**Two-finger soft gripper for public kitchens**

**Who and why**
- A regional authority runs central kitchens for hospitals and schools. Small robot arms there load fruit, rolls and wet packs onto trays.
- It buys by tender: 300 grippers a year, scored on price, proof and upkeep.

**Goals**
- Hold soft goods of changing shape without marking them, and keep them from swaying sideways.
- Payload 1.5 kg, with friction as low as 0.5 on wet packs.
- Open to at least 120 mm at the fingertips, and close until they touch.
- Go from wide open to closed within 1 s.

**Fit**
- Wrist to ISO 9409-1-50-4-M6.
- At most 260 mm from wrist face to fingertips, inside a 180 mm circle about the wrist axis, plugs not counted.
- Mass 1.0 kg at most.
- 24 V, 65 W. The arm's tool port is an eight-way M8 with 1.5 A contacts, two for each supply pole. It also carries close, open and "gripped".
- Some ports are too weak, so a second 24 V line can be run along the arm.
- The cell's stop cuts the tool port. Where a dropped load is a hazard, the second line is buffered and stays live, and the grip must then hold.
- The kitchens have no compressed air.

**Place of use**
- 5 to 25 °C, splashed and wiped down every shift. No water inside.
- Surfaces that grip food must be food grade.
- Staff change grip settings from a tablet.

**Upkeep**
- A worn finger is changed at the station with hand tools, and the robot isn't taught again.

**Cost**
- Bid price about 2,500 dollars, which leaves some 900 for making.

**Maker**
- A small automation firm with lathes, mills, printers and an assembly bench. It buys in castings, mouldings, sheet work, springs, rubber, gears, circuit boards and finishing.

---

**What a wet 1.5 kg pack asks**

The pack weighs 14.7 N. Two faces at a friction of 0.5 hold it if each finger presses with 14.7 N. If the contact lies 78 mm below a finger's topmost bend, that is 14.7 × 0.078 = 1.15 N m. A thin part also hangs inboard of the finger's root, and the finger itself resists bending. I estimate 1.6 N m in all, still to be tested.

**Fingers that bend, with no hinge to clean**

Air-filled fingers would need a compressor at every station. Padded jaws on a screw would each need 60 mm of guide in the splash zone, and a flat pad meets a round fruit at a point. I choose solid silicone fingers that bend at notches.

Each finger is 103.7 mm long below its holder, 26.4 mm over its ribs and 60 mm deep. Six notches leave a core 9.8 mm wide, or 13.6 mm at the lowest. A core so thin and so deep is far stiffer sideways than in the gripping direction, which resists the sway. Food-grade silicone of Shore A 45 does the gripping.

The roots stand 62.4 mm apart and splay outward by 10°, so the tips rest 72 mm apart. An even bend of 30° outward opens them to 138 mm, and about 34° inward makes them meet.

**One servo for each finger**

A single servo for both fingers would have to give 2 × 1.6 = 3.2 N m. A standard 20 × 40 mm bus servo is rated at 1.6 and stalls at 4.9. Two of these cost less than a special gearmotor, and both drives are the same, turned half round.

Cords carry the motion, so the servos stay in the dry body. They run 6.5 mm either side of the finger's middle plane and wind at a radius of 6.5 mm, so spool and finger turn alike. The controller stops at 2.4 N m, or 2.4 / 0.0065 = 369 N. The opening cord, eased to about 30 N by then, brings this to 400 N. Each cord is a loop of 0.6 mm UHMWPE with two legs of 750 N, so it works at 27% of its straight strength. What the splice and the bend round its 3 mm pin take off has to be tested.

The spool runs in its own bearings, 34.5 mm apart. The one beside the servo takes 400 × 26 / 34.5 = 301 N from the closing cord, and the servo's spline gives torque only.

**Two cords that must both stay tight**

With both loops fixed to one spool, bending, stretch and creep would slacken the opening loop until it left its hook. So the opening loop hangs on a loose drum, which a torsion spring turns against the spool. Dogs allow 35° one way, which takes in 4 mm of cord, and 10° the other. The closing loop is hooked to the spool itself, so the grip doesn't pass through the spring.

**A spine that bends but doesn't buckle**

The cords would squash bare silicone. Two steel strips in each finger carry about 215 N each from the tip to the root. They have 50.7 mm of free length in which to bend 90°.

- One strip 0.45 mm thick would see 193,000 × 0.225 × 1.571 / 50.7 = 1,350 MPa even if the bend were uniform.
- One of 0.15 mm sees 450 MPa, but over its longest free gap, 8.1 mm, it buckles at about 163 N if its ends can tilt.

I use three leaves of 0.15 mm. The middle one is pinned and takes the push. The outer two slide and keep it flat. Each bends about its own middle, and together they hold about 490 N. The bend gathers in some notches, so I estimate 850 MPa at full curl, to be tested. The 301 strip must be rolled hard enough to spring back from that.

An insert in each rib holds the cords at their lever arm, in polished eyelets.

**A sealed body under an adapter that stays put**

A lid on top would put a seam where water stands. The shell is therefore a cup with a closed roof, and its one large joint is at the bottom. A separate aluminium cap bolts to the wrist, and the body hangs in it on four radial M4 screws, with the wrist dowel setting its angle. Taking the body off leaves the cap in place.

Inside, four posts under the roof carry a chassis with both drives. An acetal plate closes the bottom and is clamped between the chassis and two milled aluminium holders. Each finger's foot slides up into a holder and is locked by a clamp at each end.

**What 300 a year pays for**

- The shell is moulded in ABS, which also lets the radio through. I estimate 35 dollars with its share of the tool, against 70 printed. Both connectors lie on one upright line, so one slide forms them.
- The chassis would need a far more complex mould. It is printed in ASA, and its bearing seats are reamed.
- Cap, holders, bottom plate and spools are machined, with no mould to pay off.
- The 600 fingers and 3,600 rib inserts a year are moulded.
- Root inserts, tip anchors, drums and spring collars are sintered in PA12. Strips, leaves and clamp blanks are laser-cut.

**Power, wires and the stop**

Both servos stalled draw 2 × 12 V × 2.4 A = 57.6 W, or about 65 W with the converter's loss. At 24 V that is 2.7 A, within two 1.5 A contacts. A barrel socket takes the second line. If the tool port goes dead while that line lives, the controller halts the fingers and holds their torque.

One round 90 mm board lies above the servos. Four plugged leads serve the ports and servos, and none crosses a moving joint.

**Putting it together, and changing a finger**

Both bearings are pressed on the spool before it meets the servo, so no press force goes through the servo. The drives slide into the chassis from the servo's side. Each finger goes up into its holder with its loops leading, and these are hooked on through the chassis's open ends. Then come the board, the shell and four screws from below.

To change a finger, undo those four screws, lower and unplug the drive unit, unhook two loops and take off the clamps.

**Check against the brief**

- Payload 1.5 kg: to be tested. By my estimate a steady lift takes the servo's full rating. The cords' friction in the eyelets must still be added; if the sum then goes over, a stronger servo is needed.
- Opening: met, 138 mm against 120. The tips meet.
- Closing time: met by calculation. The spool turns at most 94°, at 250°/s about 0.4 s unloaded, against 1 s.
- Height: met, 233 mm of 260. Circle: met, 162 mm of 180, over the M8 socket.
- Mass: missed. Cap 117, shell 114, chassis and plate 107, drives 185, holders 178, fingers 317 and the rest 138 g come to about 1.16 kg. The deep fingers are the price of sideways stiffness. Before release, fingers and holders must shed 160 of their 495 g; how far strips and sideways stiffness allow this has to be worked out. The model doesn't have this change yet: it still shows fingers and holders at the full 495 g.
- Wrist: met, with four holes for M6 on 50 mm, a 31.5 mm spigot and a 6 mm dowel. M8 tool port and second 24 V input: met, with eight ways and a 5 A socket. Supply of 65 W: not shown. The stall sum has no margin and omits the controller's own draw, so the controller must cap both servos' current, to be tested at stall.
- No compressed air: met.
- Hold after a stop: to be tested with the buffered line, from warm servos until the load is taken off.
- Soft goods unmarked, sideways sway, work at 5 to 25 °C, water kept out, cleaning between the ribs, tablet link: to be tested.
- Food-grade gripping surfaces: met by the silicone grade.
- Finger change with hand tools: met in layout. No new teaching: to be tested, since the posts have about 0.3 mm of play each way in the chassis.
- Cost: not costed; parts and labour must be summed against the 900 dollars before the bid. Standard servos, the moulded shell and the printed chassis serve it.

Dropped loads, which I don't accept and which hold up release:

- There is no brake, so with both supplies dead a heavy load falls. Where that is a hazard, the controller must check before each grip that the buffered line is live, and refuse to lift without it.
- At full payload with 1 g of extra acceleration, I expect wet parts thinner than about 60 mm to slip. With these the arm must start and stop well below 0.5 g, where 1.6 × 1.5 = 2.4 N m meets the controller's limit; slip tests must set the value, and cycles lengthen.

Still open before release:
- The sealed body keeps heat in. The servos suit pick-and-place work but not endless holding, and the controller must watch their temperature. How long they can hold a full load has to be worked out, and the buyer must be asked how long a stop may last.
- The 12 V converter runs close to its limit with both servos stalled, at 4.8 of 5 A. The same current cap must relieve it.
- Full curl and the controller's limit stress the strips beyond what millions of strokes allow, so the controller must keep them for occasional use. The life of strips and cords in daily strokes has to be worked out.

design.py (build123d, millimetres) builds the pieces and their assembly, and ends with product, the parts list, where each made piece names the folder of its shop programs. Its other words: bodies: what moves as one, the first standing still; joins: how the copies of a body hold; joints: a tree, each at 0 in the pose drawn; holds_by: the pair that keeps a setting, or hand, or load; flexible: thin and springy; stops: copies that meet at the end of a range; couples: gears, screws, belts and cables; springs: their two ends; cables: drawn only; order: each copy with the way it comes from, and how far; show: about six seconds of the product at work; stands: false if it is held, hung or bolted down; mounted: what a wall, door or bench holds; flexes: a piece that bends as the hinge; part_of: the larger machine; carries: the load of its use; yearly: how many are made in a year; spec: the ratings, loads, sizes and flows of such a product; drives: what moves each axis; tools: tool points with their payload. Part 1 of 2:

FILE: design.py
"""Two-finger soft gripper: two ribbed silicone fingers, each curled by a pair of cords from a servo in a round body."""

import math

from build123d import *


# Shell: a cup with a closed roof. Heights of the body are measured from its lower edge, angles from the front toward the right.
SHELL_D, SHELL_H = 141, 92.5
DRAFT = 0.6  # the shell narrows upward to leave its mould
SHELL_WALL, MOUTH = 1.8, (0.8, 2.2)  # a lead-in of 20 degrees for the plate's O-ring: wide, high
LUG_D, LUG_ARC, LUG_PAD = 109.7, 30, (10, 4.6)  # four lugs on the roof centre the cap; each has a pad for its insert: wide, deep
CAP_INSERT_R, CAP_INSERT_L = 54.7, 4  # flush with its lug, 0.24 clear of the cap's bore
FORK, FORK_GAP = (1.6, 8, 12), 6.3  # two fins that take the dowel's lower end and clock the body in the cap: thick, long, high
POST_R, POST_ANGLES = 59.5, (47, 150, 227, 340)  # posts under the roof carry the drives; uneven, so that these go in one way only
POST_L, POST_AF, POST_STUD, POST_THREAD = 70, 5, 6, 8
LEAD_IN, EDGE, INSIDE_R = 0.8, 0.3, 1
DOWEL_PRESS = 0.03  # dowel holes are reamed so much under size

# Ports, one above the other
PORT_ANGLE = -47
SIGNAL_Z, SIGNAL_SPOT = 40.5, 22
POWER_Z, POWER_SPOT = 62.5, 15
PORT_SINK, PORT_DRAFT = 2.2, 2
PORT_PANEL, PORT_THREAD, PORT_PITCH, PORT_FLAT, PORT_SHANK, PORT_PLAY = 1.8, 10, 0.75, 4.6, 8, 0.15
GASKET_D, GASKET_T, GASKET_SET = 14, 1, 0.8
PORT_PIN, SIGNAL_PIN_R, POWER_PIN_X = 1.5, 2.4, 2.5  # solder pins

# Cap: the wrist adapter. It stays on the robot, and the sealed body hangs in it on four screws.
CAP_D, CAP_H, CAP_CHAMFER = 116, 21, 4
CAP_SCREW_Z, CAP_SCREW_SINK, CAP_SCREW_ANGLES = 8.5, 0.2, (34, 124, 214, 304)
CAP_BORE, CAP_FLOOR, CAP_GAP = 110, 17, 0.6  # its floor alone seats, on the lugs; water drains under its rim
CAP_POCKET_R, CAP_POCKET_DEPTH = (31, 52.5), 2.2
CAP_WELL_D, CAP_WELL_DEPTH = 25, 5
# Wrist face to ISO 9409-1-50-4-M6; the robot's four M6 screws go in from inside the cap
FLANGE_PCD, FLANGE_HOLE, FLANGE_ANGLES = 50, 6.6, (45, 135, 225, 315)
SPIGOT_D, SPIGOT_H, FLANGE_DOWEL_D, FLANGE_DOWEL_L, FLANGE_DOWEL_OUT = 31.48, 3, 6, 18, 5

# Bottom plate
PLATE_D, PLATE_T, PLATE_LEAD_IN = 136.8, 7.5, 0.5
PLATE_SEAL_D, PLATE_SEAL_CORD, PLATE_GROOVE_W, PLATE_SEAL_Z = 134.1, 2, 2.7, 4.5  # the ring is stretched by 3% and squeezed by 20%
PLATE_FLOOR, PLATE_DISH_D = 2.5, 130.5
PLATE_TUBE_HOLE, PLATE_DOWEL_HOLE = 5.2, 3.2

# Holder. A finger's own frame lies in the holder's lower face: x outward, z up the finger.
SPLAY, ROOT_X, ROOT_DROP = 10, 31.2, 15.5
HOLDER_W, HOLDER_R = 51, 3
CLAMP_SCREW_X, CLAMP_SCREW_Z = 22.25, 6.3
HOLDER_L, CLAMP_T = 59.2, 2.66  # the clamps squeeze the finger's root by 0.4 at each end
MORTISE, MORTISE_DEPTH = (16.6, 4.8), 1.7  # in each clamp's inner face, for the root's tenon
SLOT_PLAY = 0.2  # the foot goes straight up into its slot, with so much play on each side
SEAL_SEAT_D, SEAL_SEAT_Z = 6.6, 11.4  # spot faces in the slot's roof for the bosses round the cords
HOLDER_SEAL, HOLDER_SEAL_CORD, HOLDER_GROOVE = (45, 41, 4.5), 1.5, (2, 1.15)  # round all the plate's holes: long, wide, corner; groove wide, deep
HOLDER_SCREW_X, HOLDER_SCREW_Y = (9.5, 46.5), 16.5  # from the gripper's axis
HOLDER_DOWEL_D, HOLDER_DOWEL_L, HOLDER_DOWEL_IN = 3, 10, 4.5

# Finger
FINGER_W, FINGER_DEPTH, FINGER_L, TIP_R = 26.4, 60, 103.7, 0.4
RIBS, RIB_PITCH, RIB_R = 6, 11.8, 3
CORE_W, NOTCH_R, FIRST_NOTCH_Z, LAST_NOTCH_X = 9.8, 2.2, 1, 8.7
SLEEVE_W, SLEEVE_DEPTH = 17, 8  # the web that sheathes the cords across the notches; its depth
FOOT_H, FOOT_KEY = 10.2, (3, 4.8)  # a step on the foot's inner side, so that a reversed finger stays half out: wide, high
BEAD_R, BEAD_PROUD, BEAD_Z = 0.8, 0.4, 1.3  # a bead on each side of the foot shuts the slot's mouth
CORD_SEAL = (6, 5, 1.5)  # a boss round each cord, pressed 0.3 against the holder: foot, top, height

# Cords: each is an endless spliced loop of UHMWPE, whose two legs of 750 N run side by side from a pin in the tip to a hook on the spool
CORD_D, CORD_X, CHANNEL_D = 0.6, 6.5, 1.6
EYELET_D, EYELET_L, EYELET_MOUTH, EYELET_HOLE = 3, 4, 0.5, 2.92  # polished eyelets, and their holes in the rib inserts
STOP_D, STOP_L, STOP_Z, STOP_POCKET = 3, 16, -78, (4.6, 16.4)  # the closing cord's pin lies as much lower as the wedge's back does
THROAT = (2, 3)  # where a loop's legs part round their pin: wide, high

# The finger's skeleton. Two spring strips carry the cords' pull from tip anchor to root insert; an insert in each rib holds both cords to the strips
SPINE_T, SPINE_W, SPINE_Y, SPINE_SLOT, SPINE_PLAY = 0.15, 20, 15.5, 0.75, 0.2
LEAF_SLIP = 0.4  # a leaf of the same shim on each face of a strip keeps it from buckling; slotted at both pins, it can slide so far each way and bends on its own
SPINE_PIN_D, SPINE_PIN_L, SPINE_PIN_HOLE, SPINE_PIN_ZS, SPINE_END = 3, 10, 3.1, (4.2, -78), 3
TOOTH_W, TOOTH_L, TOOTH_NOTCH = 2, 2.5, 0.6  # a tooth on each strip stands in a notch of each rib insert, and sets its place
RIB_INSERT_R, RIB_FORK, RIB_SLIT = 3.2, (26, 2.5), 1.5  # round each eyelet; reach and end radius of the forks, which span the strips' whole width; silicone beds the strips in the slits
ROOT_INSERT, KEEL = (24, 54, 4), (10, 5.5)
TENON, TENON_Z, TENON_L = (16, 4.5), 7.2, 1.1  # at each end of the root insert: it stands in the mould's print, and later in the clamp's mortise
ANCHOR_Z, ANCHOR_COVER = -74, 2  # the tip anchor is a wedge within the wedge
KEY_D, KEY_X, KEY_YS, ANCHOR_KEY_Z = 3, 8.5, (-22, -11.5, 11.5, 22), -87  # holes through which the silicone keys into both inserts

# Spool, on an axis along y that crosses the finger's own; each cord runs straight onto it
SPOOL_UP, WIND_R = 45, CORD_X
HUB_Y, HUB_SHOULDER_D, FLANGE_D, FLANGE_W = -12.5, 11.6, 17, 1.2
HOOK_Y, DRUM_W, SPOOL_FLAT = -1.5, 6, 6
HOOK_SHOULDER, HOOK_HEAD, HOOK_THREAD = (4, 2), (7, 1.8), 4  # the closing cord's shoulder screw: across, long
SHAFT_D, SHAFT_FLAT, SHAFT_PLAY, SHOULDER_D = 9, 3.2, 0.3, 8
HUB_BEARING, BEARING, BEARING_W, BEARING_Y = (10, 19), (6, 13), 5, 22  # bore and outside of the 6800 beside the servo, and of the 686
JOURNAL_FIT, JOURNAL_L = 0.005, 4.8  # k5; the outer journal is short, so that the centre screw clamps the inner ring
SPLINE_TEETH, SPLINE_D, SPLINE_ROOT, SPLINE_L, SPLINE_PLAY = 25, 5.9, 5.4, 4, 0.04
SPLINE_RELIEF = (6.4, 1.1)  # an undercut at the socket's floor, where the broach runs out and sheds its chips: across, wide

# Take-up: the opening cord's drum is loose on the spool, and a torsion spring keeps both cords at 40 N
TAKE_UP_Y, TAKE_UP_W, TAKE_UP_WALL, TAKE_UP_D, ARBOR_D = 5.6, 3.5, 1, 18.6, 11.6
TAKE_UP_RANGE = (-35, 10)  # between the dogs: it takes in 4 of cord, which bend, stretch and creep set free, and gives 1.1
COLLAR_DOG, DOG_Y = (100, 170), (11.2, 13.9)  # from, to: round the spool and along it
HORN, HORN_ANGLE, HORN_LEAN = (4, 1.9, 2.4), -125, 15  # the opening cord's hook: long, wide, high
SPRING_WIRE, SPRING_D, SPRING_TURNS, SPRING_PITCH, SPRING_FREE = 1.4, 14, 4.5, 1.5, 75
SPRING_BEND, SPRING_LEG, SPRING_Y, SPRING_ANGLE = 2.8, 2.7, 9.3, 140
COLLAR_Y = (16.9, 21.6)

# Standard-size servo
SERVO_W, SERVO_L, SERVO_H, SERVO_AXIS, SERVO_TOP_Y = 20, 40, 37.5, 10, -15.5
EAR_Y, EAR_L, EAR_T, EAR_HOLES, EAR_HOLE_D = 23, 54, 2.5, (10, 48), 4.2
SERVO_LEAD = (-47, 23)  # y, and height above the output

# Chassis: a channel that is open at both ends, where the cords are hooked on
BASE_T, BASE_X, CORD_WINDOW = 3, 51, (22, 9)
WALL_T, WALL_X, WALL_TOP, WEB_T, WEB_TOP = 2.4, 41, 67, 1.6, 48
WINDOW, WINDOW_Z, WEB_WINDOW = (28, 18), 52, (26, 28)
SERVO_PLAY, BOSS_D, INSERT_L = 0.3, 8, 6
SEAT_WALL, PEDESTAL_W = 3, 5.4  # both seats are reamed in line to H7: the outer rings float, and the servo locates the spool
SEAT_LEAD_IN = 0.5  # at both mouths of the 686's seat: the reamer enters from outside, the bearing on its spool from inside
ARM_W, ARM_RIB = 9, (1.6, 9)  # thick, high
CUP_D, CUP_BORE, CUP_H, CUP_FUNNEL = 9.4, 6.3, 9.5, (0.6, 3)  # the posts are in their cups before the O-ring meets the shell

# Controller board and its JST XH headers (ways, radius, angle)
BOARD_D, BOARD_T, BOARD_Z, BOARD_HOLES, BOARD_HOLE_D = 90, 1.6, 68, (74, 37), 3.2
HEADERS = {"signal": (8, 34, -28), "power": (2, 37, -86), "left": (3, 37, 196), "right": (3, 37, 16)}
LOOP_R, LOOP_ANGLES, LOOP_GAP, LOOP_ZS = 49.5, (6, 23), 1.6, (20, 34)  # the ports' wires: radius, angles from the ports down and up, between neighbours; lowest points
XH_PITCH, XH_PIN_HOLE, XH_H, XH_FLOOR, XH_MATED = 2.5, 0.95, 7, 2, 9.8

# Holes for screws
M3_DRILL, M3_CLEAR, M3_SINK, M3_THREAD_DEPTH, M3_DRILL_DEPTH, M3_INSERT_HOLE = 2.5, 3.4, 6.72, 7.5, 9, 4
M4_CLEAR, M4_SINK, M4_INSERT_HOLE = 4.3, 8.96, 5
WASHER_D, WASHER_BORE, WASHER_T = 7, 3.2, 0.5

# Travel: a finger bends by the spool's angle x WIND_R / CORD_X; the closing cord's stretch and its play in the eyelets ask up to 20 degrees more of the spool, and opening wide the 10 to the take-up's dogs
CURL_IN, CURL_OUT = 90, 30
PIVOT_RIB = 4  # an even bend of the six notches turns the wedge about the middle of this rib

SIN, COS, TAN = (f(math.radians(SPLAY)) for f in (math.sin, math.cos, math.tan))
SLOPE = math.tan(math.radians(DRAFT))
ROOT_Z = (FINGER_L - TIP_R) * COS + (FINGER_W / 2 - TIP_R) * SIN + TIP_R
BODY_Z = ROOT_Z + ROOT_DROP
SEAT = Pos(ROOT_X, 0, -ROOT_DROP) * Rot(0, -SPLAY, 0)  # the right finger's frame, in the body's
TOP_FACE = Plane(SEAT.inverse())  # the body's frame, in a holder's
SPOOL_X, SPOOL_Z = ROOT_X - SPOOL_UP * SIN, SPOOL_UP * COS - ROOT_DROP
SERVO_MID_Z = SPOOL_Z + SERVO_L / 2 - SERVO_AXIS
BASE_TOP = PLATE_FLOOR + BASE_T
POST_TOP = BASE_TOP + POST_L
CORE_R = WIND_R - CORD_D / 2
HOLDER_SCREWS = [(x, y) for x in HOLDER_SCREW_X for y in (-HOLDER_SCREW_Y, HOLDER_SCREW_Y)]
HOLDER_DOWELS = [(x, 0) for x in HOLDER_SCREW_X]
SERVO_SCREWS = [(SPOOL_X + i * EAR_HOLES[0] / 2, SERVO_MID_Z + k * EAR_HOLES[1] / 2) for i in (-1, 1) for k in (-1, 1)]
BOARD_SCREWS = [(i * BOARD_HOLES[0] / 2, k * BOARD_HOLES[1] / 2) for i in (-1, 1) for k in (-1, 1)]
CORD_XS = (-CORD_X, CORD_X)  # closing, opening
TUBE_HOLES = [(ROOT_X + x / COS - (ROOT_DROP + PLATE_FLOOR / 2) * TAN, 0) for x in CORD_XS]
BEARING_SEAT = Pos(SPOOL_X, BEARING_Y + BEARING_W + SEAT_LEAD_IN, SPOOL_Z) * Rot(-90, 0, 0)  # their mouths
HUB_SEAT = Pos(SPOOL_X, HUB_Y + (BEARING_W - PEDESTAL_W) / 2, SPOOL_Z) * Rot(90, 0, 0)
CLAMP_HOLES = [Pos(i * CLAMP_SCREW_X, k * HOLDER_L / 2, CLAMP_SCREW_Z) * Rot(-90 * k, 0, 0) for k in (-1, 1) for i in (-1, 1)]
SLOT_W, KEY_SLOT = FINGER_W + 2 * SLOT_PLAY, (FOOT_KEY[0], FOOT_KEY[1] + SLOT_PLAY)
MORTISE_Z = TENON_Z + (MORTISE[1] - TENON[1]) / 2 - 0.05
HOOK = Pos(SPOOL_FLAT, 0, HOOK_Y) * Rot(0, 90, 0)
SPRING = Rot(0, 0, SPRING_ANGLE) * Pos(0, 0, SPRING_Y)
SPRING_RISE = math.degrees(math.atan(SPRING_PITCH / (math.pi * SPRING_D)))
UP, DOWN = (Align.CENTER, Align.CENTER, Align.MIN), (Align.CENTER, Align.CENTER, Align.MAX)
CUT = Mode.SUBTRACT
TURNS = (Rot(0, 0, 180), Rot(0, 0, 0))  # the left side is the right one, turned half round
FLIP = Rot(180, 0, 0)


def polar(r, angle):
    return r * math.sin(math.radians(angle)), -r * math.cos(math.radians(angle))


def radial(r, angle, z):
    """A frame on the body's side whose z points outward."""
    return Rot(0, 0, angle) * Pos(0, -r, z) * Rot(90, 0, 0)


def both_sides(points):
    return [(s * x, s * y) for s in (-1, 1) for x, y in points]


def notch_z(k):
    return FIRST_NOTCH_Z - k * RIB_PITCH


def rib_z(k):
    return notch_z(k) + RIB_PITCH / 2


def header_at(name):
    ways, r, angle = HEADERS[name]
    return Pos(*polar(r, angle)) * Rot(0, 0, angle)


def pin_xs(ways):
    return [(k - (ways - 1) / 2) * XH_PITCH for k in range(ways)]


def spline_points(play=0.0):
    return [polar(((SPLINE_D, SPLINE_ROOT)[k % 2] + play) / 2, k * 180 / SPLINE_TEETH) for k in range(2 * SPLINE_TEETH)]


def round_outline(circles):
    """A clockwise outline of arcs and their common tangents; (x, y, r), with r negative in a hollow."""
    normals = []
    for (x0, y0, r0), (x1, y1, r1) in zip(circles, circles[1:] + circles[:1]):
        normals.append(math.atan2(y1 - y0, x1 - x0) + math.acos((r0 - r1) / math.hypot(x1 - x0, y1 - y0)))
    on = lambda c, a: (c[0] + c[2] * math.cos(a), c[1] + c[2] * math.sin(a))
    with BuildSketch() as outline:
        with BuildLine():
            for k, circle in enumerate(circles):
                come, go = normals[k - 1], normals[k]
                sweep = -((come - go) % math.tau) if circle[2] > 0 else (go - come) % math.tau
                ThreePointArc(on(circle, come), on(circle, come + sweep / 2), on(circle, go))
                Line(on(circle, go), on(circles[(k + 1) % len(circles)], go))
        make_face()
    return outline.sketch


def turned(points):
    """A solid of revolution about z from (radius, z) corners."""
    with BuildPart() as solid:
        with BuildSketch(Plane.XZ):
            Polygon(*points, align=None)
        revolve(axis=Axis.Z)
    return solid.part


def point(d):
    """Length of a 118 degree drill's point."""
    return d / 2 / math.tan(math.radians(59))


def drilled(d, depth):
    return turned([(0, 0), (0, -depth - point(d)), (d / 2, -depth), (d / 2, 0)])


def tapped_m3():
    """A blind M3 hole below z = 0, with the drilled run-out under its thread."""
    return turned([(0, 0), (0, -M3_DRILL_DEPTH - point(M3_DRILL)), (M3_DRILL / 2, -M3_DRILL_DEPTH), (M3_DRILL / 2, -M3_THREAD_DEPTH), (1.5, -M3_THREAD_DEPTH), (1.5, 0)])


def shell_r(z):
    return SHELL_D / 2 - z * SLOPE


def port_face(z):
    """The spot face of a port, square to the shell's wall; the shell's own front is the side of the ports."""
    return Pos(0, PORT_SINK - shell_r(z), z) * Rot(90 - DRAFT, 0, 0)


def port_recesses(length):
    """The spot faces, so far outward, each with its flatted hole."""
    with BuildPart() as recesses:
        for z, spot in ((SIGNAL_Z, SIGNAL_SPOT), (POWER_Z, POWER_SPOT)):
            with BuildSketch(Plane(port_face(z))):
                Circle(spot / 2)
            extrude(amount=length, taper=-PORT_DRAFT)
            with BuildSketch(Plane(port_face(z)).offset(-PORT_PANEL)):
                Circle(PORT_THREAD / 2 + PORT_PLAY)
                with Locations((0, PORT_FLAT + PORT_PLAY)):
                    Rectangle(PORT_THREAD, 2, align=UP[1:], mode=CUT)
            extrude(amount=PORT_PANEL, taper=-PORT_DRAFT)
    return recesses.part


POSTS = [polar(POST_R, a) for a in POST_ANGLES]


def roof_lug():
    """One of the lugs that stand in the cap, on the front of the roof."""
    r, (width, depth), lean = LUG_D / 2, LUG_PAD, CAP_FLOOR * SLOPE
    with BuildPart() as lug:
        with BuildSketch(Plane.XZ):
            Polygon((r - depth, 0), (r, 0), (r - lean, CAP_FLOOR - 2 * LEAD_IN), (r - lean - LEAD_IN, CAP_FLOOR), (r - depth + lean, CAP_FLOOR), align=None)
        revolve(axis=Axis.Z)
        with BuildSketch():
            Circle(r + 1)
            Circle(r - SHELL_WALL, mode=CUT)
            with Locations((0, -r)):
                Rectangle(width, 2 * (depth + 1))
                Rectangle(2 * r * math.sin(math.radians(LUG_ARC / 2)), 2 * (depth + 1), mode=Mode.INTERSECT)
        extrude(amount=CAP_FLOOR, taper=DRAFT, mode=Mode.INTERSECT)
    return lug.part


def shell_moulding():
    """The shell's own front is the side of the ports."""
    roof, to_body = SHELL_H - SHELL_WALL, Rot(0, 0, -PORT_ANGLE)
    inner = lambda z: shell_r(z) - SHELL_WALL
    ledge = PLATE_T + 1
    with BuildPart() as flat:  # for the port nuts
        add(turned([(0, ledge), (inner(ledge) + SHELL_WALL / 2, ledge), (inner(roof) + SHELL_WALL / 2, roof), (0, roof)]))
        split(bisect_by=Plane(port_face(SIGNAL_Z)).offset(-PORT_PANEL), keep=Keep.TOP)
    with BuildPart() as fin:
        with BuildSketch(Plane.XY):
            with Locations(((FORK_GAP + FORK[0]) / 2, 0)):
                Rectangle(*FORK[:2])
        extrude(amount=FORK[2], taper=DRAFT)
        chamfer(fin.edges().group_by(Axis.Z)[-1].sort_by(Axis.X)[0], LEAD_IN)
    with BuildPart() as shell:
        with BuildSketch(Plane.XZ):
            Polygon((inner(MOUTH[1]) + MOUTH[0], 0), (shell_r(0), 0), (shell_r(SHELL_H), SHELL_H), (0, SHELL_H), (0, roof), (inner(roof), roof), (inner(MOUTH[1]), MOUTH[1]), align=None)
            fillet(vertices().group_by(Axis.Y)[-2].sort_by(Axis.X)[-1], INSIDE_R)
            fillet(vertices().group_by(Axis.Y)[-1].sort_by(Axis.X)[-1], 0.5)
        revolve(axis=Axis.Z)
        add(flat.part)
        add(port_recesses(2 * PORT_SINK), mode=CUT)
        with Locations([to_body * Rot(0, 0, a) * Pos(0, 0, SHELL_H) for a in CAP_SCREW_ANGLES]):
            add(roof_lug())
        with Locations([to_body * Pos(0, FLANGE_PCD / 2, SHELL_H) * turn for turn in TURNS]):
            add(fin.part)
        # A boss for each post, tied to the wall by a rib
        for angle in POST_ANGLES:
            with BuildSketch(Plane(to_body * Rot(0, 0, angle) * Pos(0, -POST_R, roof))):
                Circle(BOSS_D / 2)
                Rectangle(0.7 * SHELL_WALL, inner(roof) + SHELL_WALL / 2 - POST_R, align=DOWN[1:])
            extrude(amount=POST_TOP - roof, taper=DRAFT)
        with Locations([to_body * Pos(x, y, POST_TOP) for x, y in POSTS]):
            Cylinder(M3_INSERT_HOLE / 2, INSERT_L + 0.5, align=UP, mode=CUT)
            Cone(M3_INSERT_HOLE / 2, M3_CLEAR / 2, roof - POST_TOP - 1, align=UP, mode=CUT)
    return shell.part


LUG_HOLES = [radial(LUG_D / 2, a - PORT_ANGLE, SHELL_H + CAP_SCREW_Z) for a in CAP_SCREW_ANGLES]


def make_shell():
    moulding = shell_moulding()
    with BuildPart() as shell:
        add(moulding)
        with Locations(LUG_HOLES):
            Hole(M4_INSERT_HOLE / 2, LUG_PAD[1] + 1)
    return shell.part


def make_cap():
    outer, bore, spigot = CAP_D / 2, CAP_BORE / 2, SPIGOT_D / 2
    top = CAP_H + SPIGOT_H
    with BuildPart() as cap:
        with BuildSketch(Plane.XZ):
            Polygon((bore + LEAD_IN, CAP_GAP), (outer - EDGE, CAP_GAP), (outer, CAP_GAP + EDGE), (outer, CAP_H - CAP_CHAMFER), (outer - CAP_CHAMFER, CAP_H),
                    (spigot, CAP_H), (spigot, top - 0.5), (spigot - 0.5, top), (0, top), (0, CAP_FLOOR), (bore, CAP_FLOOR), (bore, CAP_GAP + LEAD_IN), align=None)
        revolve(axis=Axis.Z)
        with BuildSketch(Plane.XY.offset(CAP_FLOOR)):
            Circle(CAP_POCKET_R[1])
            Circle(CAP_POCKET_R[0], mode=CUT)
        extrude(amount=CAP_POCKET_DEPTH, mode=CUT)
        with Locations((0, 0, CAP_FLOOR)):
            Cylinder(CAP_WELL_D / 2, CAP_WELL_DEPTH, align=UP, mode=CUT)
        with Locations([(*polar(FLANGE_PCD / 2, a), CAP_H) for a in FLANGE_ANGLES]):
            Hole(FLANGE_HOLE / 2, CAP_H - CAP_FLOOR)
        with Locations((0, FLANGE_PCD / 2, CAP_H)):
            Hole((FLANGE_DOWEL_D - DOWEL_PRESS) / 2, CAP_H - CAP_FLOOR)
        with Locations([radial(outer, a, CAP_SCREW_Z) for a in CAP_SCREW_ANGLES]):
            CounterSinkHole(M4_CLEAR / 2, M4_SINK / 2 + CAP_SCREW_SINK, outer - bore + 1, 90)
    return cap.part


def make_bottom_plate():
    r, dish, groove = PLATE_D / 2, PLATE_DISH_D / 2, (PLATE_SEAL_Z - PLATE_GROOVE_W / 2, PLATE_SEAL_Z + PLATE_GROOVE_W / 2)
    with BuildPart() as plate:
        with BuildSketch(Plane.XZ):
            Polygon((0, 0), (r, 0), (r, groove[0]), (PLATE_SEAL_D / 2, groove[0]), (PLATE_SEAL_D / 2, groove[1]), (r, groove[1]),
                    (r, PLATE_T - PLATE_LEAD_IN), (r - PLATE_LEAD_IN, PLATE_T), (dish, PLATE_T), (dish, PLATE_FLOOR), (0, PLATE_FLOOR), align=None)
        revolve(axis=Axis.Z)
        for places, d in ((HOLDER_SCREWS, M3_CLEAR), (HOLDER_DOWELS, PLATE_DOWEL_HOLE), (TUBE_HOLES, PLATE_TUBE_HOLE)):
            with Locations(both_sides(places)):
                Hole(d / 2)
        with Locations([Pos(x, y) * FLIP for x, y in POSTS]):
            CounterSinkHole(M3_CLEAR / 2, M3_SINK / 2, PLATE_FLOOR, 90)
    return plate.part


def holder_outline():
    """The face of holder and clamp: square to the finger below, and flat on the bottom plate above."""
    half = HOLDER_W / 2
    with BuildSketch() as outline:
        Polygon((-half, 0), (half, 0), (half, ROOT_DROP / COS - half * TAN), (-half, ROOT_DROP / COS + half * TAN), align=None)
        fillet(outline.vertices().group_by(Axis.Y)[0], HOLDER_R)
    return outline.sketch


def holder_seal_line(grow=0.0):
    length, width, corner = HOLDER_SEAL
    with BuildSketch() as line:
        with Locations((sum(HOLDER_SCREW_X) / 2, 0)):
            RectangleRounded(length + 2 * grow, width + 2 * grow, corner + grow)
    return line.sketch


def make_holder():
    groove = [holder_seal_line(k * HOLDER_GROOVE[0] / 2) for k in (1, -1)]
    half, key = SLOT_W / 2, -SLOT_W / 2 - KEY_SLOT[0]
    with BuildPart() as holder:
        with BuildSketch(Plane.XZ):
            add(holder_outline())
            Polygon((key - EDGE, 0), (half + EDGE, 0), (half, EDGE), (half, FOOT_H), (-half, FOOT_H), (-half, KEY_SLOT[1]), (key, KEY_SLOT[1]), (key, EDGE), align=None, mode=CUT)
        extrude(amount=HOLDER_L / 2, both=True)
        with Locations([Pos(x, 0, FOOT_H) * FLIP for x in CORD_XS]):
            CounterBoreHole((EYELET_D - DOWEL_PRESS) / 2, SEAL_SEAT_D / 2, SEAL_SEAT_Z - FOOT_H, ROOT_DROP)
        with BuildSketch(TOP_FACE):
            add(groove[0])
            add(groove[1], mode=CUT)
        extrude(amount=-HOLDER_GROOVE[1], mode=CUT)
        with Locations(CLAMP_HOLES):
            add(tapped_m3(), mode=CUT)
        with Locations([TOP_FACE.location * Pos(x, y) for x, y in HOLDER_SCREWS]):
            add(tapped_m3(), mode=CUT)
        with Locations([TOP_FACE.location * Pos(x, y) for x, y in HOLDER_DOWELS]):
            add(drilled(HOLDER_DOWEL_D - DOWEL_PRESS, HOLDER_DOWEL_IN + 1), mode=CUT)
    return holder.part


def make_holder_clamp():
    with BuildPart() as clamp:
        with BuildSketch():
            add(holder_outline())
            with Locations((-CLAMP_SCREW_X, CLAMP_SCREW_Z), (CLAMP_SCREW_X, CLAMP_SCREW_Z)):
                Circle(M3_CLEAR / 2, mode=CUT)
        extrude(amount=CLAMP_T / 2, both=True)
        with BuildSketch(Plane.XY.offset(CLAMP_T / 2)):
            with Locations((0, MORTISE_Z)):
                SlotOverall(*MORTISE)
        extrude(amount=-MORTISE_DEPTH, mode=CUT)
    return clamp.part


def make_mirrored_clamp():
    clamp = make_holder_clamp()
    with BuildPart() as mirrored:
        add(clamp)
        mirror(about=Plane.XY, mode=Mode.REPLACE)
    return mirrored.part


def back_slope():
    """Rise of the wedge's back for each millimetre outward."""
    run, rise = FINGER_W - RIB_R - TIP_R, rib_z(RIBS + 1) + FINGER_L - TIP_R
    return math.tan(math.atan2(rise, run) - math.asin((RIB_R - TIP_R) / math.hypot(run, rise)))


SPINE_YS = (-SPINE_Y, SPINE_Y)
SPINES = [turn * Plane.YZ.location for turn in TURNS]
LEAVES = [at * Pos(0, 0, k * SPINE_T) for at in SPINES for k in (-1, 1)]
SPINE_TOP, SPINE_FOOT = SPINE_PIN_ZS[0] + SPINE_END, SPINE_PIN_ZS[1] - SPINE_END
SPINE_PINS = [Pos(-SPINE_PIN_L / 2, y, z) * Rot(0, 90, 0) for z in SPINE_PIN_ZS for y in SPINE_YS]
RIB_INSERTS = [Pos(0, 0, rib_z(k)) for k in range(1, RIBS + 1)]
STOPS = [Pos(x, 0, STOP_Z + (x - CORD_X) * back_slope()) for x in CORD_XS]


def spine_blank():
    """x runs across the finger's depth, y up the finger."""
    with BuildSketch() as blank:
        with Locations((SPINE_Y, (SPINE_TOP + SPINE_FOOT) / 2)):
            RectangleRounded(SPINE_W, SPINE_TOP - SPINE_FOOT, 1)
    return blank.sketch


def spine_outline():
    blank, edge = spine_blank(), SPINE_Y - SPINE_W / 2
    with BuildSketch() as outline:
        add(blank)
        with Locations([(edge, at.position.Z) for at in RIB_INSERTS]):
            RectangleRounded(2 * TOOTH_L, TOOTH_W, 0.5)
        fillet(vertices().filter_by(lambda v: abs(v.X - edge) < 1e-6 and SPINE_PIN_ZS[1] < v.Y < 0), INSIDE_R)
        with Locations([(SPINE_Y, z) for z in SPINE_PIN_ZS]):
            Circle(SPINE_PIN_HOLE / 2, mode=CUT)
    return outline.sketch


def make_spine_strip():
    outline = spine_outline()
    with BuildPart() as strip:
        extrude(outline, amount=SPINE_T / 2, both=True)
    return strip.part


def leaf_outline():
    blank = spine_blank()
    with BuildSketch() as outline:
        add(blank)
        with Locations([(SPINE_Y, z) for z in SPINE_PIN_ZS]):
            SlotCenterToCenter(2 * LEAF_SLIP, SPINE_PIN_HOLE, rotation=90, mode=CUT)
    return outline.sketch


def make_backing_leaf():
    outline = leaf_outline()
    with BuildPart() as leaf:
        extrude(outline, amount=SPINE_T / 2, both=True)
    return leaf.part


def spine_seats():
    """Slots for the strips and their leaves in root insert and tip anchor, and the holes for their pins."""
    top, foot = SPINE_TOP + LEAF_SLIP, SPINE_FOOT - LEAF_SLIP
    with BuildPart() as seats:
        with Locations([(0, y, foot) for y in SPINE_YS]):
            Box(SPINE_SLOT, SPINE_W + 2 * SPINE_PLAY, top - foot, align=UP)
        with Locations([at * Pos(0, 0, SPINE_PIN_L / 2) for at in SPINE_PINS]):
            Cylinder((SPINE_PIN_D - DOWEL_PRESS) / 2, FINGER_W)
    return seats.part


def root_block():
    width, depth, thick = ROOT_INSERT
    with BuildPart() as block:
        with BuildSketch(Plane.XZ):
            with Locations((0, FOOT_H)):
                Rectangle(width, thick, align=DOWN[1:])
                Rectangle(KEEL[0], thick + KEEL[1], align=DOWN[1:])
            fillet(vertices().group_by(Axis.Y)[0], INSIDE_R)
        extrude(amount=depth / 2, both=True)
        for k in (-1, 1):
            with BuildSketch(Plane.XZ.offset(k * depth / 2)):
                with Locations((0, TENON_Z)):
                    SlotOverall(*TENON)
            extrude(amount=k * ((FINGER_DEPTH - depth) / 2 + TENON_L))
        ends = block.edges().group_by(Axis.Y)
        chamfer(ends[0] + ends[-1], 0.5)
        with Locations([(k * KEY_X, y, FOOT_H) for k in (-1, 1) for y in KEY_YS]):
            CounterSinkHole(KEY_D / 2, KEY_D / 2 + 0.7, thick, 90)
        with Locations([(x, 0) for x in CORD_XS]):
            Hole(CORD_SEAL[1] / 2)
    return block.part


def make_root_insert():
    block, seats = root_block(), spine_seats()
    with BuildPart() as insert:
        add(block)
        add(seats, mode=CUT)
    return insert.part


def rib_slit():
    with BuildPart() as slit:
        with Locations((0, SPINE_Y - SPINE_W / 2 - INSIDE_R)):
            Box(RIB_SLIT, SPINE_W + RIB_FORK[0], EYELET_L, align=(Align.CENTER, Align.MIN, Align.CENTER))
    return slit.part


def rib_notch():
    with BuildPart() as notch:
        with Locations((0, SPINE_Y - SPINE_W / 2 - INSIDE_R)):
            Box(TOOTH_NOTCH, TOOTH_L - INSIDE_R + SPINE_PLAY, TOOTH_W + SPINE_PLAY, align=(Align.CENTER, Align.MAX, Align.CENTER))
    return notch.part


def rib_block():
    reach, end = RIB_FORK
    outline, slit = round_outline([(-CORD_X, 0, RIB_INSERT_R), (0, reach - end, end), (CORD_X, 0, RIB_INSERT_R), (0, end - reach, end)]), rib_slit()
    with BuildPart() as block:
        extrude(outline, amount=EYELET_L / 2, both=True)
        with Locations(TURNS):
            add(slit, mode=CUT)
    return block.part


def make_rib_insert():
    block, notch = rib_block(), rib_notch()
    with BuildPart() as insert:
        add(block)
        with Locations(TURNS):
            add(notch, mode=CUT)
        with Locations([(x, 0) for x in CORD_XS]):
            Hole(EYELET_HOLE / 2)
    return insert.part


def cord_core(length):
    """What is drawn out of a moulded finger, about a stop's place: the rod of the cord's channel, and the plug that held the anchor and leaves the stop's pocket."""
    width, depth = STOP_POCKET
    with BuildPart() as core:
        Cylinder(CHANNEL_D / 2, length, align=UP)
        with BuildSketch(Plane.XZ):
            Polygon((-width / 2, 0), (width / 2, 0), (width / 2, 0.8), (CHANNEL_D / 2 - 0.1, THROAT[1]), (0.1 - CHANNEL_D / 2, THROAT[1]), (-width / 2, 0.8), align=None)
        extrude(amount=THROAT[0] / 2, both=True)
        with BuildSketch(Plane.XZ):
            Circle(STOP_D / 2)
            Rectangle(width, FINGER_W / 2, align=DOWN[1:])
        extrude(amount=depth / 2, both=True)
    return core.part


def cord_cores(top):
    return [at * cord_core(top - at.position.Z) for at in STOPS]


def anchor_block():
    x, apex = ANCHOR_COVER - FINGER_W / 2, ANCHOR_COVER * (1 + math.sqrt(2)) - FINGER_L - TIP_R * math.sqrt(2)
    cores = cord_cores(0)
    with BuildPart() as block:
        with BuildSketch(Plane.XZ):
            add(round_outline([(x + 3.5, ANCHOR_Z - 1.5, 1.5), (-x - 2.3, ANCHOR_Z - 1.5, 1.5), (x + 0.5, apex + 1.2, 0.5), (x + 1.5, ANCHOR_Z - 4, 1.5)]))
        extrude(amount=FINGER_DEPTH / 2 - ANCHOR_COVER, both=True)
        with Locations([Pos(0, y, ANCHOR_KEY_Z) * Rot(0, 90, 0) for y in KEY_YS]):
            Cylinder(KEY_D / 2, FINGER_W, mode=CUT)
        add(cores, mode=CUT)
        with Locations(STOPS):
            Box(STOP_POCKET[0], STOP_POCKET[1], FINGER_W / 2, align=(Align.MIN, Align.CENTER, Align.MAX), mode=CUT)  # each pocket is open to the back
    return block.part


def make_tip_anchor():
    block, seats = anchor_block(), spine_seats()
    with BuildPart() as anchor:
        add(block)
        add(seats, mode=CUT)
    return anchor.part


def finger_skin():
    """The finger's outside: ribbed blade, wedge, cord sleeve, and the foot with its step, beads, lead-ins and sealing bosses."""
    rib, notch, half, key = FINGER_W / 2 - RIB_R, CORE_W / 2 + NOTCH_R, FINGER_W / 2, -FINGER_W / 2 - FOOT_KEY[0]
    outer = [(notch + 1, FOOT_H - 3.5, 2)]  # within the foot
    for k in range(RIBS + 1):
        outer += [(notch, notch_z(k), -NOTCH_R), (rib, rib_z(k + 1), RIB_R)]
    inner = [(-x, z, r) for x, z, r in outer]
    inner[-2] = (-LAST_NOTCH_X - NOTCH_R, notch_z(RIBS), -NOTCH_R)  # shallow, where the gripping face begins
    with BuildPart() as skin:
        with BuildSketch(Plane.XZ):
            add(round_outline([*outer, (TIP_R - half, TIP_R - FINGER_L, TIP_R), *inner[::-1]]))
            Polygon((key, 0), (half, 0), (half, FOOT_H - 0.5), (half - 0.5, FOOT_H), (0.5 - half, FOOT_H), (-half, FOOT_H - 0.5), (-half, FOOT_KEY[1]),
                    (key + 0.5, FOOT_KEY[1]), (key, FOOT_KEY[1] - 0.5), align=None)
            with Locations((key + BEAD_R - BEAD_PROUD, BEAD_Z), (half - BEAD_R + BEAD_PROUD, BEAD_Z)):
                Circle(BEAD_R)
        extrude(amount=FINGER_DEPTH / 2, both=True)
        with BuildSketch(Plane.XY.offset(rib_z(RIBS + 1))):
            SlotOverall(SLEEVE_W, SLEEVE_DEPTH)
        extrude(amount=-rib_z(RIBS + 1))
        with Locations([(x, 0, FOOT_H) for x in CORD_XS]):
            Cone(CORD_SEAL[0] / 2, CORD_SEAL[1] / 2, CORD_SEAL[2], align=UP)
    return skin.part


def finger_inserts(top=FOOT_H + CORD_SEAL[2]):
    """All that stands in the mould: the skeleton and the two cores."""
    strip, leaf, rib = make_spine_strip(), make_backing_leaf(), rib_block()
    return [root_block(), anchor_block(), *(at * rib for at in RIB_INSERTS), *(at * strip for at in SPINES), *(at * leaf for at in LEAVES), *cord_cores(top)]


def make_finger():
    skin, inserts = finger_skin(), finger_inserts()
    with BuildPart() as finger:
        add(skin)
        for insert in inserts:
            add(insert, mode=CUT)
    return finger.part


def make_spool():
    """Along z, which is y in the gripper: spline socket and journal, the closing cord's drum, the shaft for the take-up, and the outer journal."""
    hub, journal, end = (HUB_BEARING[0] + JOURNAL_FIT) / 2, (BEARING[0] + JOURNAL_FIT) / 2, BEARING_Y + JOURNAL_L
    near, far, r, shaft, step = HOOK_Y - DRUM_W / 2, HOOK_Y + DRUM_W / 2, FLANGE_D / 2, SHAFT_D / 2, COLLAR_Y[1]
    with BuildPart() as spool:
        with BuildSketch(Plane.XZ):
            Polygon((M3_CLEAR / 2, HUB_Y), (hub - EDGE, HUB_Y), (hub, HUB_Y + EDGE), (hub, HUB_Y + BEARING_W), (HUB_SHOULDER_D / 2, HUB_Y + BEARING_W),
                    (HUB_SHOULDER_D / 2, near - FLANGE_W), (r, near - FLANGE_W), (r, near), (CORE_R, near), (CORE_R, far), (r, far), (r, far + FLANGE_W),
                    (shaft, far + FLANGE_W), (shaft, step - EDGE), (shaft - EDGE, step), (SHOULDER_D / 2, step), (SHOULDER_D / 2, BEARING_Y), (journal, BEARING_Y),
                    (journal, end - EDGE), (journal - EDGE, end), (M3_CLEAR / 2, end), align=None)
        revolve(axis=Axis.Z)
        with BuildSketch(Plane.XY.offset(HUB_Y)):
            Polygon(*spline_points(SPLINE_PLAY), align=None)
        extrude(amount=SPLINE_L, mode=CUT)
        with Locations((0, 0, HUB_Y + SPLINE_L)):
            Cylinder(SPLINE_RELIEF[0] / 2, SPLINE_RELIEF[1], align=DOWN, mode=CUT)
        # One flat for the closing cord's hook, and one that drives the spring collar
        for flat, start in ((SPOOL_FLAT, HUB_Y), (SHAFT_FLAT, DOG_Y[1])):
            with Locations((flat, 0, start)):
                Box(r, FLANGE_D, end - start, align=(Align.MIN, Align.CENTER, Align.MIN), mode=CUT)
        with Locations(HOOK):
            Hole(1.5, SPOOL_FLAT)
    return spool.part


def spring_path():
    """A left-hand coil from z = 0, each end bent out along the axis."""
    with BuildLine() as path:
        coil = Helix(SPRING_PITCH, SPRING_TURNS * SPRING_PITCH, SPRING_D / 2, lefthand=True)
        for t, k in ((0, -1), (1, 1)):
            heading = (coil % t) * k
            root = coil @ t + (Vector(heading.X, heading.Y).normalized() + Vector(0, 0, k * math.tan(math.radians(45 + SPRING_RISE / 2)))) * SPRING_BEND
            TangentArc(coil @ t, root, tangent=heading)
            Line(root, root + Vector(0, 0, k * SPRING_LEG))
    return path.wire()


SPRING_TIPS = sorted((spring_path() @ t for t in (0, 1)), key=lambda tip: tip.Z)


def make_take_up_spring():
    edges, halves = spring_path().order_edges(), round(2 * SPRING_TURNS)
    path = Wire([*edges[:2], *(edges[2].trim(k / halves, (k + 1) / halves) for k in range(halves)), *edges[3:]])
    with BuildPart() as spring:
        with BuildSketch(Plane(path @ 0, z_dir=path % 0)):
            Circle(SPRING_WIRE / 2)
        sweep(path=path)
    return spring.part


def spring_seats():
    """For each end of the spring, a hole for its leg and a notch for its bend."""
    with BuildPart() as seats:
        for tip, k in zip(SPRING_TIPS, (-1, 1)):
            with Locations(SPRING * Pos(tip.X, tip.Y, tip.Z - k * SPRING_LEG)):
                Cylinder(SPRING_WIRE / 2 + 0.1, 3 * SPRING_LEG)
                with Locations((-k, -1.3, -k * (SPRING_BEND + 0.1) / 2)):
                    Box(4, 4.8, SPRING_BEND - 0.1)
    return seats.part


def sector(inner, outer, start, arc):
    with BuildSketch() as face:
        Circle(outer)
        Circle(inner, mode=CUT)
        Polygon((0, 0), *(polar(3 * outer, 90 + start + k * arc / 2) for k in range(3)), align=None, mode=Mode.INTERSECT)
    return face.sketch


def dogs(start, end):
    with BuildSketch() as pair:
        with PolarLocations(0, 2):
            add(sector((SHAFT_D + SHAFT_PLAY) / 2, ARBOR_D / 2, start, end - start))
    return pair.sketch


def make_take_up_drum():
    bore, near, far = (SHAFT_D + SHAFT_PLAY) / 2, TAKE_UP_Y - TAKE_UP_W / 2, TAKE_UP_Y + TAKE_UP_W / 2
    foot, face, r, seats = near - TAKE_UP_WALL, far + TAKE_UP_WALL, TAKE_UP_D / 2, spring_seats()
    pad, teeth = sector(CORE_R - 1, r, SPRING_ANGLE - 25, 70), dogs(COLLAR_DOG[1] - 180 - TAKE_UP_RANGE[0], COLLAR_DOG[0] - TAKE_UP_RANGE[1])
    with BuildPart() as drum:
        with BuildSketch(Plane.XZ):
            Polygon((bore + EDGE, foot), (r, foot), (r, near), (CORE_R, near), (CORE_R, far), (r, far), (r, face), (ARBOR_D / 2, face),
                    (ARBOR_D / 2, DOG_Y[0]), (bore, DOG_Y[0]), (bore, foot + EDGE), align=None)
        revolve(axis=Axis.Z)
        extrude(Pos(0, 0, near) * pad, amount=TAKE_UP_W)  # where the cord never lies, the groove is filled for the spring's leg
        extrude(Pos(0, 0, DOG_Y[0]) * teeth, amount=DOG_Y[1] - DOG_Y[0] - 0.2)
        # The horn leans away from the cord, whose loop is drawn down to its root
        with BuildSketch(Plane(Rot(0, 0, HORN_ANGLE) * Pos(CORE_R - 1, 0, TAKE_UP_Y) * Rot(0, 0, -HORN_LEAN) * Rot(0, 90, 0))):
            SlotOverall(*HORN[:2], rotation=90)
        extrude(amount=HORN[2] + 1)
        add(seats, mode=CUT)
    return drum.part

def make_spring_collar():
    bore, r, seats, teeth = (SHAFT_D + SHAFT_PLAY) / 2, TAKE_UP_D / 2, spring_seats(), dogs(*COLLAR_DOG)
    with BuildPart() as collar:
        with BuildSketch(Plane.XZ):
            Polygon((0, DOG_Y[1]), (ARBOR_D / 2, DOG_Y[1]), (ARBOR_D / 2, COLLAR_Y[0]), (r, COLLAR_Y[0]), (r, COLLAR_Y[1] - EDGE), (r - EDGE, COLLAR_Y[1]), (0, COLLAR_Y[1]), align=None)
        revolve(axis=Axis.Z)
        extrude(Pos(0, 0, DOG_Y[1]) * teeth, amount=DOG_Y[0] - DOG_Y[1] + 0.2)
        with BuildSketch(Plane.XY.offset(DOG_Y[1])):
            Circle(bore)
            with Locations((SHAFT_FLAT + 0.1, 0)):
                Rectangle(SHAFT_D, SHAFT_D, align=(Align.MIN, Align.CENTER), mode=CUT)
        extrude(amount=COLLAR_Y[1] - DOG_Y[1], mode=CUT)
        add(seats, mode=CUT)
    return collar.part


def chassis_side():
    """All that the right drive stands in: the front wall with the servo's pocket, the pedestal beside it, and the back wall with the outer bearing."""
    inside, ring = EAR_Y - WALL_T, HUB_BEARING[1] / 2 + SEAT_WALL
    front, back = Plane.XZ.offset(EAR_Y), Plane.XZ.offset(-EAR_Y)
    with BuildPart() as side:
        for wall, k in ((front, -1), (back, 1)):
            with BuildSketch(wall):
                Polygon((0, BASE_TOP), (BASE_X - 5, BASE_TOP), (WALL_X, SPOOL_Z), (WALL_X, WALL_TOP), (0, WALL_TOP), align=None)
                if wall is back:
                    with Locations((SPOOL_X - 3, WINDOW_Z)):
                        RectangleRounded(*WINDOW, 4, mode=CUT)
            extrude(amount=k * WALL_T)
        with BuildSketch(front):
            with Locations(SERVO_SCREWS):
                Circle(BOSS_D / 2)
        extrude(amount=-INSERT_L - 1)
        with Locations([(x, y, BOARD_Z) for x, y in BOARD_SCREWS[2:]]):
            Cylinder(BOSS_D / 2, INSERT_L + 2.5, align=DOWN)
            Hole(M3_INSERT_HOLE / 2, INSERT_L + 2.5)
        with BuildSketch(front):
            with Locations((SPOOL_X, SERVO_MID_Z)):
                RectangleRounded(SERVO_W + 2 * SERVO_PLAY, SERVO_L + 2 * SERVO_PLAY, 1)
            with Locations(SERVO_SCREWS):
                Circle(M3_INSERT_HOLE / 2)
        extrude(amount=-INSERT_L - 1, mode=CUT)
        with BuildSketch(Plane.XZ.offset(-HUB_SEAT.position.Y)):
            with Locations((SPOOL_X, SPOOL_Z)):
                Circle(ring)
                Rectangle(2 * ring - 4, SPOOL_Z - BASE_TOP, align=DOWN[1:])
        extrude(amount=-PEDESTAL_W)
        with Locations(BEARING_SEAT):
            Cone(TAKE_UP_D / 2 + SEAT_WALL + 1, BEARING[1] / 2 + SEAT_WALL, BEARING_SEAT.position.Y - EAR_Y, align=DOWN)
            CounterSinkHole(BEARING[1] / 2, BEARING[1] / 2 + SEAT_LEAD_IN, 2 * BEARING_W, 90)
        with Locations(HUB_SEAT):
            CounterSinkHole(HUB_BEARING[1] / 2, HUB_BEARING[1] / 2 + EDGE, PEDESTAL_W, 90)
        with Locations(Pos(SPOOL_X, inside, SPOOL_Z) * Rot(90, 0, 0)):
            Hole(TAKE_UP_D / 2 + 1, BEARING_Y - inside)  # room for the spring collar
        with Locations(Pos(SPOOL_X, BEARING_Y, SPOOL_Z) * Rot(90, 0, 0)):
            CounterSinkHole(BEARING[1] / 2, BEARING[1] / 2 + SEAT_LEAD_IN, BEARING_W, 90)
    return side.part


def make_chassis():
    side = chassis_side()
    with BuildPart() as chassis:
        with BuildSketch(Plane.XY.offset(PLATE_FLOOR)):
            RectangleRounded(2 * BASE_X, 2 * EAR_Y, 3)
            for x, y in POSTS:
                with Locations((x, y / 2)):
                    Rectangle(ARM_W, abs(y))
            with Locations(both_sides([((TUBE_HOLES[0][0] + TUBE_HOLES[1][0]) / 2, 0)])):
                SlotOverall(*CORD_WINDOW, mode=CUT)
            with Locations(both_sides(HOLDER_SCREWS + HOLDER_DOWELS)):
                Circle(M3_CLEAR / 2, mode=CUT)
        extrude(amount=BASE_T)
        with Locations(TURNS):
            add(side)
        with BuildSketch(Plane.YZ):
            with Locations((0, (BASE_TOP + WEB_TOP) / 2)):
                Rectangle(2 * EAR_Y - WALL_T, WEB_TOP - BASE_TOP)
                RectangleRounded(*WEB_WINDOW, 6, mode=CUT)
        extrude(amount=WEB_T / 2, both=True)
        # A ribbed arm to each post's cup
        for x, y in POSTS:
            with Locations((x, (y + math.copysign(EAR_Y - 1, y)) / 2, BASE_TOP)):
                Box(ARM_RIB[0], abs(y) - EAR_Y + 1, ARM_RIB[1] - BASE_T, align=UP)
        with Locations([(x, y, PLATE_FLOOR) for x, y in POSTS]):
            Cylinder(CUP_D / 2, BASE_T + CUP_H, align=UP)
            bore, top = CUP_BORE / 2, BASE_T + CUP_H
            add(turned([(0, 0), (M3_CLEAR / 2, 0), (M3_CLEAR / 2, BASE_T), (bore, BASE_T), (bore, top - CUP_FUNNEL[1]), (bore + CUP_FUNNEL[0], top), (0, top)]), mode=CUT)
    return chassis.part


def make_board():
    with BuildPart() as board:
        with BuildSketch():
            Circle(BOARD_D / 2)
            with Locations(BOARD_SCREWS):
                Circle(BOARD_HOLE_D / 2, mode=CUT)
            with Locations([header_at(name) * Pos(x, 0) for name, (ways, *_) in HEADERS.items() for x in pin_xs(ways)]):
                Circle(XH_PIN_HOLE / 2, mode=CUT)
        extrude(amount=BOARD_T)
    return board.part


# Bought parts

def sleeve(d, bore, length):
    return turned([(bore / 2, 0), (d / 2, 0), (d / 2, length), (bore / 2, length)])


def make_eyelet():
    with BuildPart() as eyelet:
        add(sleeve(EYELET_D, CHANNEL_D, EYELET_L))
        fillet(eyelet.edges().filter_by(GeomType.CIRCLE).group_by(SortBy.RADIUS)[0], EYELET_MOUTH)
    return eyelet.part


def make_tip_plug():
    """Silicone poured over a stop, flush with the wedge's back."""
    skin, to_stop = finger_skin(), STOPS[1].inverse()
    with BuildPart() as plug:
        with BuildSketch(Plane.XZ):
            Rectangle(STOP_POCKET[0], FINGER_W / 2, align=DOWN[1:])
            Circle(STOP_D / 2, mode=CUT)
        extrude(amount=STOP_POCKET[1] / 2, both=True)
        add(to_stop * skin, mode=Mode.INTERSECT)
    return plug.part


def make_post():
    """Hexagon spacer M3, male and female; z = 0 is its foot."""
    with BuildPart() as post:
        with BuildSketch():
            RegularPolygon(POST_AF / 2, 6, major_radius=False)
        extrude(amount=POST_L)
        with Locations((0, 0, POST_L)):
            Cylinder(1.5, POST_STUD, align=UP)
        Cylinder(1.5, POST_THREAD, align=UP, mode=CUT)
    return post.part


def make_servo_case():
    """The output's axis is z, the top of the case z = 0; the case runs along y."""
    ear_z = -EAR_Y - SERVO_TOP_Y
    with BuildPart() as case:
        with BuildSketch():
            with Locations((0, SERVO_AXIS - SERVO_L / 2)):
                RectangleRounded(SERVO_W, SERVO_L, 1.5)
        extrude(amount=-SERVO_H)
        chamfer(case.edges().group_by(Axis.Z)[0] + case.edges().group_by(Axis.Z)[-1], 0.6)
        with BuildSketch(Plane.XY.offset(ear_z)):
            with Locations((0, SERVO_AXIS - SERVO_L / 2)):
                RectangleRounded(SERVO_W - 1.5, EAR_L, 2)
                with GridLocations(*EAR_HOLES, 2, 2):
                    Circle(EAR_HOLE_D / 2, mode=CUT)
        extrude(amount=-EAR_T)
        Cylinder(6.5, 1.5, align=UP)
        with Locations((0, 0, 1.5)):
            Hole(3.05, 8)
        with Locations((-SERVO_W / 2, -SERVO_LEAD[1], SERVO_LEAD[0] - SERVO_TOP_Y)):
            Box(3, 3.5, 6.5)  # grommet of the lead
    return case.part


def make_servo_output():
    with BuildPart() as output:
        with Locations((0, 0, 1.5)):
            Cylinder(3, 8, align=DOWN)
        with BuildSketch(Plane.XY.offset(1.5)):
            Polygon(*spline_points(), align=None)
        extrude(amount=HUB_Y + SPLINE_L - SERVO_TOP_Y - 1.5)
        with Locations((0, 0, HUB_Y + SPLINE_L - SERVO_TOP_Y)):
            Hole(1.5, 7)
    return output.part


def port_shank():
    """The flatted M10 x 0.75 shank of a port; z = 0 is the spot face."""
    with BuildPart() as shank:
        with BuildSketch(Plane.XY.offset(GASKET_SET)):
            Circle(PORT_THREAD / 2)
            with Locations((0, PORT_FLAT)):
                Rectangle(PORT_THREAD, 2, align=UP[1:], mode=CUT)
        extrude(amount=-PORT_SHANK - GASKET_SET)
    return shank.part


SIGNAL_PINS = [*(polar(SIGNAL_PIN_R, k * 360 / 7) for k in range(7)), (0, 0)]
POWER_PINS = [(-POWER_PIN_X, 0), (POWER_PIN_X, 0)]


def make_signal_socket():
    """M8 x 1 socket to IEC 61076-2-104: flange, chamfered hexagon and grooved barrel."""
    with BuildPart() as socket:
        add(port_shank())
        add(turned([(0, GASKET_SET), (7.9, GASKET_SET), (7.9, 1.7), (7.4, 2.2), (0, 2.2)]))
        with BuildSketch(Plane.XY.offset(2.2)):
            RegularPolygon(6.5, 6, major_radius=False, rotation=10)
        extrude(amount=4.3)
        add(turned([(6.3, 6.5), (7.8, 5.6), (7.8, 6.5)]), mode=CUT)
        add(turned([(0, 6.5), (4.7, 6.5), (4.7, 7.3), (5.3, 7.6), (5.3, 9), (4.9, 9.4), (4.1, 9.4), (4.1, 10), (4.5, 10.3), (4.5, 12.4), (4.1, 12.8), (0, 12.8)]))
        Cylinder(3.6, 2 * PORT_SHANK, mode=CUT)
        with Locations((0, 0, 12.8)):
            Hole(3.8, 6)
        Cylinder(3.6, 12.8, align=UP, mode=CUT)
    return socket.part


def make_signal_contacts():
    with BuildPart() as contacts:
        add(turned([(0, -PORT_SHANK), (3.6, -PORT_SHANK), (3.6, 6.8), (3.3, 6.8), (3.3, 12.5), (0, 12.5)]))
        with Locations([(x, y, 12.5) for x, y in SIGNAL_PINS]):
            Hole(0.5, 5)
        with Locations([(x, y, -PORT_SHANK) for x, y in SIGNAL_PINS]):
            Cylinder(0.5, PORT_PIN, align=DOWN)
    return contacts.part


def make_power_socket():
    """Socket for a 5.5 x 2.5 barrel plug, with a tapered guard and a funnel mouth."""
    with BuildPart() as socket:
        add(port_shank())
        add(turned([(0, GASKET_SET), (6.5, GASKET_SET), (6.5, 2), (5.5, 8), (4.9, 8), (3.2, 5), (0, 5)]))
        Cylinder(3.2, 2 * PORT_SHANK, mode=CUT)
    return socket.part


def make_power_contacts():
    with BuildPart() as contacts:
        add(turned([(0, -PORT_SHANK), (3.2, -PORT_SHANK), (3.2, 5), (2.8, 5), (2.8, -3), (1.25, -3), (1.25, 7), (0, 7)]))
        fillet(contacts.edges().group_by(Axis.Z)[-1], 1.2)
        with Locations([(x, y, -PORT_SHANK) for x, y in POWER_PINS]):
            Box(0.6, 2, PORT_PIN, align=DOWN)
    return contacts.part


def make_header(ways):
    """JST XH top-entry header, keyed by two slots."""
    length = (ways - 1) * XH_PITCH + 4.9
    with BuildPart() as header:
        with Locations((0, -0.525)):
            Box(length, 5.75, XH_H, align=UP)
        with Locations((0, -0.525, XH_FLOOR)):
            Box(length - 1.5, 4.25, XH_H, align=UP, mode=CUT)
        with Locations([(x, 2, XH_FLOOR + 1) for x in (pin_xs(ways)[0], pin_xs(ways)[-1])]):
            Box(1.2, 1, XH_H, align=UP, mode=CUT)
        with Locations([(x, 0, -3.4) for x in pin_xs(ways)]):
            Box(0.64, 0.64, XH_H + 3, align=UP)
    return header.part


def make_plug(ways):
    length = (ways - 1) * XH_PITCH + 3.3
    with BuildPart() as plug:
        with Locations((0, -0.525, XH_FLOOR)):
            Box(length, 4.29, XH_MATED - XH_FLOOR, align=UP)  # grips in the header
        with Locations((0, -0.525, XH_MATED)):
            Box(length + 1.6, 4.29, 1, align=DOWN)
        with Locations([(x, 1.8, XH_FLOOR + 1.5) for x in (pin_xs(ways)[0], pin_xs(ways)[-1])]):
            Box(1, 0.9, XH_MATED - XH_FLOOR - 1.5, align=UP)
        with Locations([(x, 0, XH_FLOOR) for x in pin_xs(ways)]):
            Box(0.64, 0.64, XH_H - XH_FLOOR, align=UP, mode=CUT)
    return plug.part


def socket_screw(profile, top, key, depth):
    with BuildPart() as screw:
        add(turned(profile))
        with BuildSketch(Plane.XY.offset(top)):
            RegularPolygon(key / 2, 6, major_radius=False)
        extrude(amount=-depth, mode=CUT)
    return screw.part


def make_cap_screw_m3(length):
    """ISO 4762."""
    return socket_screw([(0, -length), (1.15, -length), (1.5, 0.35 - length), (1.5, 0), (2.75, 0), (2.75, 2.7), (2.5, 3), (0, 3)], 3, 2.5, 1.65)


def make_sunk_screw(d, length, head, key):
    """ISO 10642."""
    return socket_screw([(0, -length), (0.4 * d, -length), (d / 2, 0.1 * d - length), (d / 2, (d - head) / 2), (head / 2, 0), (0, 0)], 0, key, 0.44 * d)


def make_hook_screw():
    (shoulder, length), (head, height) = HOOK_SHOULDER, HOOK_HEAD
    top = length + height
    return socket_screw([(0, -HOOK_THREAD), (1.15, -HOOK_THREAD), (1.5, 0.35 - HOOK_THREAD), (1.5, 0), (shoulder / 2, 0), (shoulder / 2, length), (head / 2, length),
                         (head / 2, top - 0.4), (head / 2 - 0.4, top), (0, top)], top, 2, 1.5)


def make_washer():
    return sleeve(WASHER_D, WASHER_BORE, WASHER_T)


def make_insert(d, hole, length):
    return turned([(d / 2, -length), (hole / 2, -length), (hole / 2, 0), (d / 2, 0)])


def make_dowel(d, length):
    return turned([(0, 0), (0.4 * d, 0), (d / 2, 0.1 * d), (d / 2, length - 0.1 * d), (0.4 * d, length), (0, length)])


def make_spine_pin():
    with BuildPart() as pin:
        add(make_dowel(SPINE_PIN_D, SPINE_PIN_L))
        Hole(SPINE_PIN_D / 2 - 0.6)
    return pin.part


def make_port_nut():
    with BuildPart() as nut:
        with BuildSketch():
            RegularPolygon(8, 6, major_radius=False)
        extrude(amount=5)
        add(turned([(5, 0), (7.9, 0), (9.3, 1), (9.3, 4), (7.9, 5), (5, 5)]), mode=Mode.INTERSECT)
    return nut.part


def make_o_ring(bore, cord):
    with BuildPart() as ring:
        Torus((bore + cord) / 2, cord / 2)
    return ring.part


def make_holder_seal():
    """An O-ring as it lies in the holder's groove."""
    line = holder_seal_line().face().outer_wire()
    with BuildPart() as ring:
        with BuildSketch(Plane(line @ 0, z_dir=line % 0)):
            Circle(HOLDER_SEAL_CORD / 2)
        sweep(path=line)
    return ring.part
